To: connector design
Subject: kick-off, right-angle backplane connector receptacle

Makers of rack electronics need a 30-way receptacle at the edge of their plug-in cards, to take the pins of a backplane header. They fit it after the card is soldered, so it must go in without solder. We plan for 500,000 a year.

**Header (IEC 61076-4-104):** 5 rows by 6 columns on 2.00 mm; pins 0.5 mm square and 5 to 8 mm long. The lowest row is 1.4 mm above the card's face. The header's walls are 8 mm high; their inner faces lie 4.2 mm below the lowest row and 1.8 mm above the highest. Pins may arrive 0.4 mm off line in any direction.

**Card:** 1.6 to 2.4 mm thick, its edge 6 mm back from the header's floor. Plated holes of 0.65 to 0.80 mm on a 2.00 mm grid, for press-in joints to IEC 60352-5. Plain holes may be added ahead of them.

**Room:** modules stand side by side every 12 mm. At most 13 mm above the card, 25 mm back from the header's floor, and 7 g.

**Forces:** customers' presses give 1.5 kN. Each tail must hold 10 N. A module must mate with 15 N or less.

**Electrical:** 1 A in all contacts at once with a rise of 30 °C at most; 30 V; 20 milliohms a contact at most when aged.

**Environment:** -55 to 125 °C; plastics to UL 94 V-0.

**Cost:** 1.20 euros ex works. Precious metal and the number of tools will decide whether we get there.

**Shop and suppliers:** we have turning, wire forming, cable assembly, moulding, overmoulding, stamping, reel and barrel plating, die casting and automatic assembly, with outside toolmakers and strip, resin and chemical suppliers.

# The design

**1. What the brief loads.** There are three cases.
- Pressing in is the hardest. I allow 35 N a tail, so 30 × 35 = 1,050 N a module, plus the locating pegs.
- Mating may take 15 N, or 0.5 N a contact. I aim for 0.45 N, which is 13.5 N a module.
- In service each contact carries 1 A, and its springs must keep their force up to 125 °C.

**2. One flat strip from pin to card.** Each contact is a single blank of phosphor bronze, 0.38 mm thick, standing on edge. It turns the corner in its own plane, with no bend.
- The alternative is a thin strip folded into a box socket, with a bent tail. The longest leg rules it out. It stands about 10.3 mm from heel to card, or 11.2 mm from heel to eye as the eye enters its hole, and is 1.1 mm wide. With pinned ends it then buckles at π² × 110,000 × (1.1 × 0.38³/12) / 11.2² = 43.5 N, above the 35 N load. At 0.20 mm thick the same leg buckles at about 6.3 N.
- Strip stout enough for the leg is too stout to fold into so small a socket. Flat blanks also let five dies share their socket and tail inserts, which serves the cost aim.

**3. A fork to grip the pin.** Two beams lie in the strip's plane and press on opposite faces of the pin, so with a centred pin their forces nearly balance in the metal and the plastic carries little steady spring load.
- The domes stand 0.18 mm apart, so a 0.5 mm pin spreads each beam by 0.16 mm. A plain cantilever 5.8 mm long, 0.38 mm thick and about 0.39 mm deep gives roughly 0.5 N. With some give at the root I expect 0.45 N.
- The lower beam is 5.0 mm long and 0.38 mm deep at its root. Its stress there is 0.45 × 5.0 × 6 / (0.38 × 0.38²) = 246 MPa.
- The domes lie 2.0 and 2.8 mm behind the socket face, so the pin opens one beam after the other.
- Dry, I estimate 0.5 N a contact, which uses up the whole 15 N. A contact lubricant should bring it to 0.33 N, or 10 N a module.

**4. Bringing the pins in.** Each funnel is 1.5 mm square at its mouth, so a pin's shank can be 0.5 mm off centre and still enter. It narrows to a window 0.65 mm wide and 0.60 mm high. Behind the window the beam tips stand 0.64 mm apart, so the pin cannot strike their ends.

At its front, the body alone would leave 3.15 mm to the header's lower wall. Two ears at the front corners cut this to 0.25 mm, so a levered card comes to rest on the wall before it bends the pins far. The ears and the top front edge are tapered to enter.

**5. A tail that suits a range of holes.** A solid pin cannot suit holes from 0.65 to 0.80 mm without being loose in one or tearing the other. I use an eye of the needle, 0.93 mm wide, with two limbs about 0.3 mm wide and a slot of 0.32 mm. The smallest hole closes the eye by about 0.3 mm, so the slot only just stays open. The flanks are coined round to suit the hole. I estimate 20 to 30 N to press a tail in, and a hold of 11 to 17 N.

**6. A staircase behind the sockets.** The tails stand 13.5 to 21.5 mm behind the socket face, in steps of 2 mm. The housing's rear steps back with them, so each row's legs drop behind the floor of their own passage.
- A full block with a separate spacer for the tails needs another tool and another assembly step. Filling the staircase would also add about 0.8 g and leave almost nothing of the 7 g.
- Each passage has a groove below and above the pin's channel. The bevelled ends of the grooves centre the front of the contact's body.
- The passage roof bears on the heel, directly above the leg. Walls about 1 mm thick or more between the columns tie the fins to the top, where the press tool acts on a raised pad and on the face ahead of it.

**7. Holding each contact.** Two barbs bite 0.05 and 0.08 mm into the floor and resist the push of the pin. The second cuts below the first one's track. A 0.25 mm step meets the end of the floor and stops the contact from being drawn forward.

**8. Holding the module on the card.** A middle post of 1.9 mm has four crush ribs for a plain hole of 2.0 mm. Two diamond pegs, 1.6 mm over their corners, go into 1.4 mm holes 4 mm to each side. Shallow wells around them take the shavings.

**9. Materials and making**
- **Housing:** PPS with 40% glass, for 125 °C, flame resistance and flow into thin walls. It is injection moulded with three slides. Core pins draw to the rear, so the passages open rearward at 0.5° a side, all but the outermost groove faces. Each core reaches through its window to be held at the front too. The gate is on the top wall's rear end face, clear of the press tool.
- **Contacts:** stamped and coined in progressive dies, then plated on the reel: nickel all over, gold on the beams only, tin on the tails. Fork and tail lie at opposite edges of the strip, so each can be dipped alone. This saves gold.
- **Bought in:** resin, bronze strip, plating chemicals and lubricant. There are no bought components.

**10. Order of assembly**
1. Set the housing in a nest with its rear open.
2. Cut six A contacts, the lowest row, from their reel. Push each in by its heel until its stop seats.
3. Repeat with B, C, D and E. Each longer leg passes behind the shorter ones and would block them if it went in first.
4. Check the tail tips by camera, and test for shorts and missing contacts.
5. Pack in tubes.

**11. Check against the brief**

| Target | Verdict |
|---|---|
| 5 × 6 pins on 2.00 mm, lowest at 1.4 mm | Met |
| Pins of 5 to 8 mm | 5 mm met: domes at 2.0 and 2.8 mm. 8 mm to be tested: a centred, pointed pin clears the fork slot, but one at the window's edge may rub near its root by about 0.02 mm, so the slot must first be widened there and the beams' force and stress worked out again |
| Pins 0.4 mm off line | Met: 0.5 mm |
| Inside the header's walls | Met: about 0.2 mm free above and 0.25 mm below |
| Card's edge at 6 mm | Met: ears end at 5.6 mm |
| 12 mm steps | Met: 11.95 mm wide |
| 13 mm above the card | Met: 11.5 mm |
| 25 mm back | Met: 22.7 mm |
| 7 g | Met: 6 g calculated |
| Holes of 0.65 to 0.80 mm, cards of 1.6 to 2.4 mm | To be tested |
| 1.5 kN press | To be tested: 1,050 N plus pegs |
| 10 N hold a tail | To be tested: 11 N at the low end |
| 15 N mating | To be tested: 10 N estimated |
| 1 A, 30 °C rise | To be tested: 25 °C estimated |
| 30 V | To be tested: at the closest, 0.26 mm of plastic or 0.5 mm of air between rows |
| 20 milliohms aged | To be tested: 18 estimated |
| -55 to 125 °C | To be tested, above all for loss of spring force |
| UL 94 V-0 | To be confirmed on the resin grade's listing |
| 1.20 euros | Not costed: gold, the mould and five contact dies must be priced before release |
| 500,000 a year | Not shown: that is 15 million contacts, and die and assembly rates have to be worked out |

**Weak spots still open**
- With the pin at the window's edge, one beam may fall to about 0.31 N while the other rises to 0.59 N and about 320 MPa. The force left after ageing at 125 °C must be worked out; if it is too low, the alloy must change.
- The plastic over row D's heels is only 0.26 mm thick. It leans on the contact above, and 35 N gives 35 / (1.1 × 0.38) = 84 MPa of bearing. Unless the resin's strength data cover that, those heels must be made longer to spread the load.
- The housing's seat ends 0.7 mm ahead of the first tails' centres, so the press needs a stroke stop to avoid tipping the module. Customers have yet to be asked for one.
- The tail tips reach the card 0.25 mm before the middle post, so the pegs cannot guide them in. The post must be lengthened, or the press tooling must line the module up.
- The eye slot, and the fork slot at its lower dome, are narrower than the strip is thick, so their punches are delicate. The toolmaker must agree to them, or the slots must widen.
- Lands at the outer funnel mouths are about 0.2 mm and may be hard to fill. If a flow study confirms it, the mouths must shrink; they have 0.1 mm a side to spare.

design.py (build123d, millimetres) builds the pieces and their assembly, and ends with product, the parts list, where each made piece names the folder of its shop programs. Its other words: bodies: what moves as one, the first standing still; joins: how the copies of a body hold; flexible: thin and springy; order: each copy with the way it comes from, and how far; show: about six seconds of the product at work; stands: false if it is held, hung or bolted down; mounted: what a wall, door or bench holds; part_of: the larger machine; limbs: a latch, tab or flap that bends as part of its piece; yearly: how many are made in a year; spec: the ratings, loads, sizes and flows of such a product; tools: tool points with their payload.

FILE: design.py
"""Right-angle 2 mm backplane receptacle, 5 rows x 6 columns, with press-fit tails."""
from math import degrees, radians, tan

from build123d import *


# Grid. x runs across the columns and y up from the card; a size named _AT is a depth behind the socket face.
PITCH, COLUMNS, ROWS = 2.0, 6, 5
ROW_A_Y, TAIL_A_AT = 1.4, 13.5
COLUMN_X = [(i - (COLUMNS - 1) / 2) * PITCH for i in range(COLUMNS)]
ROW_Y = [ROW_A_Y + i * PITCH for i in range(ROWS)]
TAIL_AT = [TAIL_A_AT + i * PITCH for i in range(ROWS)]

# Housing: body
WIDTH, LENGTH, HEIGHT = 11.95, 22.7, 10.9  # modules stack in steps of 12
DRAFT, EDGE_R = 0.5, 0.15
NOSE_Y, NOSE_LEAD = 0.35, 0.05  # the nose overhangs the card's edge
CHAMFER_H, CHAMFER_L = 0.55, 0.8
PAD_Y, PAD_AT, PAD_R = 11.4, 14.9, 0.3  # a stepped press tool bears on this pad and on the top ahead of it
GATE_W = 4.0  # the pad's rear edge is square over this width, and the gate lies on the end face behind it
SEAT_AT, SEAT_END = 5.6, 12.8  # the face that lies on the card
SLOT_AT = [11.3, 12.8, 14.8, 16.8, 18.8]
SLOT_ROOT = (-0.25, 0.7)  # its two walls, from the row's height
SLOT_MOUTH = (-0.35, 0.9)
FIN_END = [SEAT_END] + [depth + 1.05 for depth in TAIL_AT[:-1]] + [LENGTH - 0.6]
REAR_Y = 10.75  # the top wall's lead-in ends here
SEAMS = [(2.6, 0), (5.85, 6.1), (8.65, 0)]  # the side inserts' seams: height, and the depth where each begins
SEAM_END, SEAM_W, SEAM_DEEP = 11.3, 0.1, 0.05

# Housing: sockets, for header pins 0.5 square and 5 to 8 long (IEC 61076-4-104)
PIN, MOUTH, FUNNEL_L = 0.5, 1.5, 0.45
WINDOW = (0.65, 0.6)  # it runs on to the rear as the pin's channel
FRONT_WALL = 0.85  # it hides the beams' tips
GROOVE_W, GROOVE_H, GROOVE_V = 0.42, 1.4, 0.07  # grooves below and above the channel; their V centres the contact
INNER_W = 2 * COLUMN_X[-1] + GROOVE_W  # over the outer grooves
EJECTOR_X, EJECTOR_Y, EJECTOR_D = 4.0, (2.4, 8.4), 0.6

# Housing: underside
EAR_T, EAR_H, EAR_TIP, EAR_TAPER, EAR_BEVEL = 1.0, 2.55, 1.6, 1.8, 0.5
NOTCH_Y, NOTCH_L = -0.65, 2.2
RIB_X, RIB_W, RIB_AT = 2.5, 1.0, 3.8
PIP_W, PIP_AT, PIP_L = 1.0, 2.7, 0.6
FIELD, FIELD_DEEP = 2.0, 0.1  # the field for the cavity number
PEG_AT, PEG_X, WELL_DEEP = 9.5, 4.0, 0.25
POST_D, POST_L, POST_POINT, POST_TIP, POST_WELL = 1.9, 3.3, 0.6, 1.15, 4.0  # for a plain hole of 2.0
CRUSH_D, CRUSH_W, CRUSH_L = 2.25, 0.3, 1.7
PEG_SIDE, PEG_R, PEG_L, PEG_POINT, PEG_TIP, PEG_WELL = 1.25, 0.2, 2.15, 0.85, 0.45, 2.6  # 1.6 over the corners, for plain holes of 1.4

# Contact: strip and socket
STRIP, CORNER_R = 0.38, 0.05
# The two beams lie in the strip's plane as a fork, since a strip that is stout enough for the legs can't be folded so small
BEAMS = {1: (2.0, 0.73), -1: (2.8, 0.66)}  # upper and lower: the crest's depth, staggered to ease mating, and the root's outer edge
CREST_Y, CREST_R, APEX_Y = 0.09, 1.0, 0.06  # a pin spreads each beam by 0.16, against 0.45 N on a coined dome
TIP_Y, RAMP_L = (0.32, 0.39), 0.75  # the tips open wider than the window, and clear the grooves with the pin at its side
NECK_Y, NECK_L, BACK_Y, BACK_L = 0.23, 0.55, 0.58, 2.2  # a corner of the inner edge and one of the outer, behind the crest
ROOT_Y, ROOT_AT, CROTCH_Y, CROTCH_AT = 0.28, 7.8, 0.15, 8.4  # the slot clears the longest pin's shank, and ends behind its point

# Contact: body, leg and tail, for plated holes of 0.65 to 0.80 (IEC 60352-5)
BODY_AT = (8.3, 9.0)  # here it rises to the grooves' full height, which it keeps to the heel
BARBS, BARB_L = [(9.8, 0.05), (10.6, 0.08)], 0.25  # each barb's depth, and its bite: the second cuts below the first one's track
STOP_H = 0.25  # the step that meets the floor's end
LEG_W, LEG_R, SHOULDER_Y = 1.1, 0.3, 1.05
TAIL_L, EYE_Y = 3.55, -0.95
WAIST_Y, WAIST_W, COIN_Y, COIN_R = 0.65, 0.56, 0.35, 0.12  # below COIN_Y the flanks are coined round, to suit the hole
SHANK_W, POINT, POINT_ANGLE = 0.48, (0.15, 0.2), 15
POINT_L = (SHANK_W - POINT[1]) / 2 / tan(radians(POINT_ANGLE))
TAIL = [(COIN_Y, WAIST_W), (0.15, WAIST_W, 0.5), (EYE_Y, 1.06, 2.5), (-2.15, SHANK_W, 1)]  # height, width, radius; rounded, the eye is 0.93 wide
EYE = [(-0.05, 0.12, 0.06), (EYE_Y, 0.36, 2), (-1.8, 0.12, 0.06)]  # a tail goes in with 20 to 30 N, and holds 10 N or more

SIDE = Plane((0, 0, 0), x_dir=(0, 1, 0), z_dir=(-1, 0, 0))  # sketches in (y, depth)
UNDER = Plane((0, 0, 0), x_dir=(1, 0, 0), z_dir=(0, 1, 0))  # sketches in (x, depth)
FROM_FRONT = (Align.CENTER, Align.MIN)


def outline(corners):
    """A face from corners (u, v), or (u, v, radius) where they are rounded."""
    face = Face(Wire.make_polygon([corner[:2] for corner in corners]))
    for u, v, radius in (corner for corner in corners if len(corner) == 3):
        face = face.fillet_2d(radius, [face.vertices().sort_by_distance((u, v))[0]])
    return face if face.normal_at().Z > 0 else -face


def drafted(length):
    return length * tan(radians(DRAFT))


def groove_y(depth):
    """How far a passage's floor and roof lie from its axis."""
    return GROOVE_H / 2 + drafted(depth - FRONT_WALL)


def staircase():
    """The rear of the housing from the card up: six fins with five slots between them."""
    corners = []
    for row, y in enumerate(ROW_Y):
        corners += [(y + SLOT_MOUTH[0], FIN_END[row], EDGE_R), (y + SLOT_ROOT[0], SLOT_AT[row]),
                    (y + SLOT_ROOT[1], SLOT_AT[row]), (y + SLOT_MOUTH[1], FIN_END[row + 1], EDGE_R)]
    return corners


def channel():
    """The way of one pin: funnel, window and channel."""
    with BuildPart() as room:
        for depth, size in ((0, (MOUTH, MOUTH)), (FUNNEL_L, WINDOW)):
            with BuildSketch(Plane.XY.offset(-depth)):
                Rectangle(*size)
        loft(ruled=True)
        extrude(room.faces().sort_by(Axis.Z)[0], amount=LENGTH, taper=-DRAFT)
    return room.part


def grooves():
    """The room for a row of contacts on edge. Its two outer faces have no draft, so that the fins keep their width."""
    with BuildPart() as room:
        with BuildSketch(Plane.XY.offset(-FRONT_WALL)) as section:
            with GridLocations(PITCH, PITCH, COLUMNS, 1):
                Rectangle(GROOVE_W, GROOVE_H)
            chamfer(section.vertices(), GROOVE_V)
        extrude(amount=-LENGTH, taper=-DRAFT)
        Box(INNER_W, PITCH, 2 * LENGTH, mode=Mode.INTERSECT)
    return room.part


def guide_ear():
    with BuildPart() as ear:
        with BuildSketch(SIDE.offset(-WIDTH / 2)):
            add(outline([(NOSE_Y, NOTCH_L), (NOTCH_Y, NOTCH_L, EDGE_R), (NOTCH_Y, 0, EDGE_R), (-EAR_TIP, 0, EDGE_R),
                         (-EAR_H, EAR_TAPER, EDGE_R), (-EAR_H, SEAT_AT, EDGE_R), (NOSE_Y, SEAT_AT)]))
        extrude(amount=EAR_T)
        with BuildSketch():
            add(outline([(WIDTH / 2, -EAR_TIP), (WIDTH / 2, -EAR_H), (WIDTH / 2 - EAR_BEVEL, -EAR_H)]))
        extrude(amount=-SEAT_AT, mode=Mode.SUBTRACT)
    return ear.part


def middle_peg():
    """A round post with a blunt point and four crush ribs."""
    with BuildPart() as post:
        with BuildSketch():
            add(outline([(0, WELL_DEEP), (POST_D / 2, WELL_DEEP), (POST_D / 2 - drafted(POST_L), POST_POINT - POST_L, POST_POINT),
                         (POST_TIP / 2, -POST_L, EDGE_R), (0, -POST_L)]))
        revolve(axis=Axis.Y)
        with BuildSketch(*[Plane.XY.rotated((0, angle, 0)) for angle in (0, 90, 180, 270)]):
            add(outline([(0, WELL_DEEP), (CRUSH_D / 2, WELL_DEEP), (CRUSH_D / 2 - drafted(POST_L), -CRUSH_L),
                         (POST_D / 2 - EDGE_R, POST_POINT - POST_L)]))
        extrude(amount=CRUSH_W / 2, both=True)
    return post.part


def outer_peg():
    """A pointed diamond whose corners crush in the hole."""
    with BuildPart() as peg:
        for y, side in ((WELL_DEEP, PEG_SIDE), (PEG_POINT - PEG_L, PEG_SIDE - 2 * drafted(PEG_L)), (-PEG_L, PEG_TIP)):
            with BuildSketch(UNDER.offset(y)):
                RectangleRounded(side, side, PEG_R * side / PEG_SIDE, rotation=45)
        loft(ruled=True)
    return peg.part


def make_housing():
    with BuildPart() as housing:
        with BuildSketch(SIDE):
            add(outline([(NOSE_Y + NOSE_LEAD, 0), (NOSE_Y, NOTCH_L), (NOSE_Y, SEAT_AT), (0, SEAT_AT), (0, SEAT_END),
                         *staircase(),
                         (REAR_Y, LENGTH, EDGE_R), (PAD_Y + drafted(LENGTH - PAD_AT), LENGTH, PAD_R), (PAD_Y, PAD_AT, PAD_R),
                         (HEIGHT + drafted(PAD_AT), PAD_AT), (HEIGHT, CHAMFER_L), (HEIGHT - CHAMFER_H, 0)]))
        extrude(amount=WIDTH / 2, both=True)

        # The walls between the columns run on through the slots, and tie the fins to the pad
        with BuildSketch(SIDE):
            mouths = [(y, depth) for y, depth, *rounded in staircase() if rounded]
            add(outline([*mouths, (mouths[-1][0], SLOT_AT[0]), (mouths[0][0], SLOT_AT[0])]))
        extrude(amount=INNER_W / 2, both=True)

        # The land for the gate
        with BuildSketch(SIDE):
            with Locations((PAD_Y + drafted(LENGTH - PAD_AT - PAD_R), LENGTH)):
                Rectangle(PAD_R, PAD_R, align=Align.MAX)
        extrude(amount=GATE_W / 2, both=True)

        # Guide ears, and the two ribs and the pip between them
        ear = guide_ear()
        add([ear, ear.mirror(Plane.YZ)])
        with BuildSketch(UNDER):
            with Locations((-RIB_X, RIB_AT), (RIB_X, RIB_AT)):
                Rectangle(RIB_W, SEAT_AT - RIB_AT, align=FROM_FRONT)
        extrude(amount=NOSE_Y)
        with BuildSketch(SIDE):
            add(outline([(NOSE_Y, PIP_AT), (0, PIP_AT + PIP_L), (NOSE_Y, PIP_AT + PIP_L)]))
        extrude(amount=PIP_W / 2, both=True)

        # Three pegs, in wells that take their shavings
        with BuildSketch(UNDER):
            with Locations((-PEG_X, PEG_AT), (PEG_X, PEG_AT)):
                Circle(PEG_WELL / 2)
            with Locations((0, PEG_AT)):
                Circle(POST_WELL / 2)
                Rectangle(POST_WELL, SEAT_END - PEG_AT, align=FROM_FRONT)
        extrude(amount=WELL_DEEP, mode=Mode.SUBTRACT)
        post, peg = middle_peg(), outer_peg()
        add([Pos(0, 0, -PEG_AT) * post, Pos(-PEG_X, 0, -PEG_AT) * peg, Pos(PEG_X, 0, -PEG_AT) * peg])

        # The number field, the seams on both sides and across the nose, and the ejectors' marks
        with BuildSketch(UNDER):
            with Locations((-WIDTH / 2, SEAT_AT)):
                Rectangle(FIELD, FIELD, align=Align.MIN)
        extrude(amount=FIELD_DEEP, mode=Mode.SUBTRACT)
        with BuildSketch(SIDE.offset(-WIDTH / 2), SIDE.offset(WIDTH / 2)):
            for y, start in SEAMS:
                with Locations((y, start)):
                    Rectangle(SEAM_W, SEAM_END - start, align=FROM_FRONT)
            with Locations((SEAMS[0][0], SEAM_END)):
                Rectangle(SEAMS[-1][0] - SEAMS[0][0], SEAM_W, align=(Align.MIN, Align.MAX))
        extrude(amount=SEAM_DEEP, both=True, mode=Mode.SUBTRACT)
        with BuildSketch(UNDER.offset(NOSE_Y)):
            with Locations((0, NOTCH_L)):
                Rectangle(WIDTH - 2 * EAR_T, SEAM_W, align=FROM_FRONT)
        extrude(amount=-SEAM_DEEP)
        with BuildSketch():
            with Locations(*[(x, y) for x in (-EJECTOR_X, EJECTOR_X) for y in EJECTOR_Y]):
                Circle(EJECTOR_D / 2)
        extrude(amount=-SEAM_DEEP, mode=Mode.SUBTRACT)

        # The thirty sockets
        pin_room, contact_room = channel(), grooves()
        with Locations(*[(x, y) for x in COLUMN_X for y in ROW_Y]):
            add(pin_room, mode=Mode.SUBTRACT)
        with Locations(*[(0, y) for y in ROW_Y]):
            add(contact_room, mode=Mode.SUBTRACT)
    return housing.part


def fork_slot():
    """The beams' inner edges, from the upper tip round the crotch to the lower tip."""
    upper, lower = ([(side * TIP_Y[0], crest - RAMP_L), (side * APEX_Y, crest, CREST_R), (side * NECK_Y, crest + NECK_L, CREST_R),
                     (side * ROOT_Y, ROOT_AT, CREST_R), (side * CROTCH_Y, CROTCH_AT, CROTCH_Y)] for side, (crest, _) in BEAMS.items())
    return upper + lower[::-1]


def outer_edge(side):
    """From a beam's tip to where the body fills the grooves."""
    crest, root = BEAMS[side]
    return [(side * TIP_Y[1], crest - RAMP_L, CORNER_R), (side * BACK_Y, crest + BACK_L), (side * root, ROOT_AT), (side * root, BODY_AT[0]),
            (side * groove_y(BODY_AT[1]), BODY_AT[1])]


def leg_edge(row, side):
    """From the shoulder to where the coining begins; side -1 is the front edge."""
    return placed(row, side, [(SHOULDER_Y, LEG_W, CORNER_R), (WAIST_Y, WAIST_W, LEG_R), (COIN_Y, WAIST_W)])


def placed(row, side, shape):
    """One edge of a shape that is given as heights above the card and widths."""
    return [(y - ROW_Y[row], TAIL_AT[row] + side * width / 2, *radius) for y, width, *radius in shape]


def eye(row):
    return placed(row, -1, EYE) + placed(row, 1, EYE)[::-1]


def front_edge(row):
    """From the lower tip past the barbs and the stop, and down the leg. Row A's stop is its shoulder too."""
    corners = outer_edge(-1)
    for depth, bite in BARBS:
        corners += [(-groove_y(depth - BARB_L), depth - BARB_L), (-groove_y(depth) - bite, depth), (-groove_y(depth), depth)]
    floor = -groove_y(FIN_END[row])
    corners += [(floor, FIN_END[row]), (floor - STOP_H, FIN_END[row], CORNER_R)]
    leg = [(floor - STOP_H, TAIL_AT[row] - LEG_W / 2, LEG_R), *leg_edge(row, -1)]
    return corners + (leg if row else leg[-1:])


def top_edge(row):
    """From the upper tip to the heel, on which the roof presses."""
    heel = TAIL_AT[row] + LEG_W / 2
    return outer_edge(1) + [(groove_y(heel), heel, CORNER_R)]


def tail(row):
    """An eye of the needle, with round flanks and a point that tapers both ways."""
    shape = [*TAIL, (-TAIL_L, SHANK_W)]
    with BuildPart() as pin:
        with BuildSketch(SIDE):
            add(outline(placed(row, -1, shape) + placed(row, 1, shape)[::-1]))
        extrude(amount=STRIP / 2, both=True)
        fillet([edge for edge in pin.edges() if edge.bounding_box().size.Y > CORNER_R], COIN_R)
        with BuildSketch(SIDE):
            add(outline(eye(row)))
        extrude(amount=STRIP, both=True, mode=Mode.SUBTRACT)
        with BuildSketch(UNDER.offset(-TAIL_L - ROW_Y[row])):
            with Locations((0, TAIL_AT[row])):
                Rectangle(*POINT)
        extrude(amount=TAIL_L + COIN_Y, taper=-POINT_ANGLE, mode=Mode.INTERSECT)
    return pin.part


def contact(row):
    """One contact, about its socket's axis. The rows differ only in the lengths of body and leg."""
    with BuildPart() as strip:
        # A dome on each crest
        with Locations(*[(0, side * (CREST_Y + CREST_R), -crest) for side, (crest, _) in BEAMS.items()]):
            Sphere(CREST_R)
        Box(STRIP, 2 * TIP_Y[0], LENGTH, mode=Mode.INTERSECT)

        # Fork, body and leg, and the tail
        with BuildSketch(SIDE):
            add(outline(front_edge(row) + (top_edge(row) + leg_edge(row, 1))[::-1] + fork_slot()))
        extrude(amount=STRIP / 2, both=True)
        add(tail(row))
    return strip.part


def make_contact_a():
    return contact(0)


def make_contact_b():
    return contact(1)


def make_contact_c():
    return contact(2)


def make_contact_d():
    return contact(3)


def make_contact_e():
    return contact(4)


if __name__ == "__main__":
    a, b, c, d, e = make_contact_a(), make_contact_b(), make_contact_c(), make_contact_d(), make_contact_e()
    assembly = Compound(children=[
        Location((0, 0, LENGTH)) * make_housing(),  # Housing-1
        *[Location((x, ROW_Y[0], LENGTH)) * a for x in COLUMN_X],  # Contact A
        *[Location((x, ROW_Y[1], LENGTH)) * b for x in COLUMN_X],  # Contact B
        *[Location((x, ROW_Y[2], LENGTH)) * c for x in COLUMN_X],  # Contact C
        *[Location((x, ROW_Y[3], LENGTH)) * d for x in COLUMN_X],  # Contact D
        *[Location((x, ROW_Y[4], LENGTH)) * e for x in COLUMN_X],  # Contact E
    ])

CONTACTS = {letter: [f"Contact {letter}-{n + 1}" for n in range(COLUMNS)] for letter in "ABCDE"}
SPREAD = {side: round(degrees((PIN / 2 - CREST_Y) / (ROOT_AT - crest)), 1) for side, (crest, _) in BEAMS.items()}  # of each beam on a pin
product = {
    "name": "Right-angle 2 mm backplane receptacle, 30 positions, press-fit",
    "yearly": 500000,
    "pieces": {
        "Housing": {"folder": "housing", "material": "PPS-GF40", "finish": "#c9c4ab plastic"},
        # Tin is what shows; the beams are gold under a contact lubricant, and nickel lies under both
        **{f"Contact {letter}": {"folder": f"contact_{letter.lower()}", "material": "phosphor bronze", "finish": "tin", "flexible": True}
           for letter in CONTACTS},
    },
    "bodies": {"receptacle": ["Housing-1"]},
    # The grooves grip each body, its barbs cut into the floor, and its stop meets the floor's end
    "joins": [[copy, "Housing-1", "press"] for copies in CONTACTS.values() for copy in copies],
    # Row by row, cut from the reel and pushed in by their heels
    "order": [{"put": ["Housing-1"]}, *[{"put": copies, "from": [0, 0, -1], "travel": LENGTH} for copies in CONTACTS.values()]],
    "limbs": [{"name": name, "of": "Contact A-1", "box": [[-1, min(0, side), -ROOT_AT], [1, max(0, side), 0]],
               "at": [COLUMN_X[0], ROW_A_Y + side * (ROOT_Y + BEAMS[side][1]) / 2, LENGTH - ROOT_AT], "axis": [-side, 0, 0], "range": [0, SPREAD[side]]}
              for name, side in (("upper beam", 1), ("lower beam", -1))],
    "show": [{"move": {"upper beam": SPREAD[1], "lower beam": SPREAD[-1]}, "seconds": 3}, {"move": {"upper beam": 0, "lower beam": 0}, "seconds": 3}],
    "stands": False,
    "mounted": ["Housing-1"],  # the card holds its three pegs, and the thirty tails too
    "part_of": "plug-in card",
    "spec": {
        "size": [WIDTH, PAD_Y + TAIL_L, LENGTH], "grams": 6, "volts": 30, "watts": 0.53,  # 1 A in all thirty, aged to 18 milliohms; 7 to 11 when new
        "mates": [["Housing-1", "IEC 61076-4-104 pin header, 5 x 6 on 2 mm"], ["Contact A-1", "IEC 60352-5 press-in, plated 0.65 to 0.80"]],
        "swap": {"pull": [0, 1, 0], "grip": "Housing-1", "tools": True},  # it leaves the rack with its card, and is pressed out on the bench
        "amps": {copies[0]: 1 for copies in CONTACTS.values()},
        "loads": [{"on": "Housing-1", "newtons": 13.5, "way": [0, 0, -1], "at": [0, ROW_Y[2], LENGTH]},  # mating, 0.45 N a contact at most
                  {"on": "Contact E-1", "newtons": 35, "way": [0, 1, 0], "at": [COLUMN_X[0], EYE_Y, LENGTH - TAIL_AT[-1]]}],
    },
}
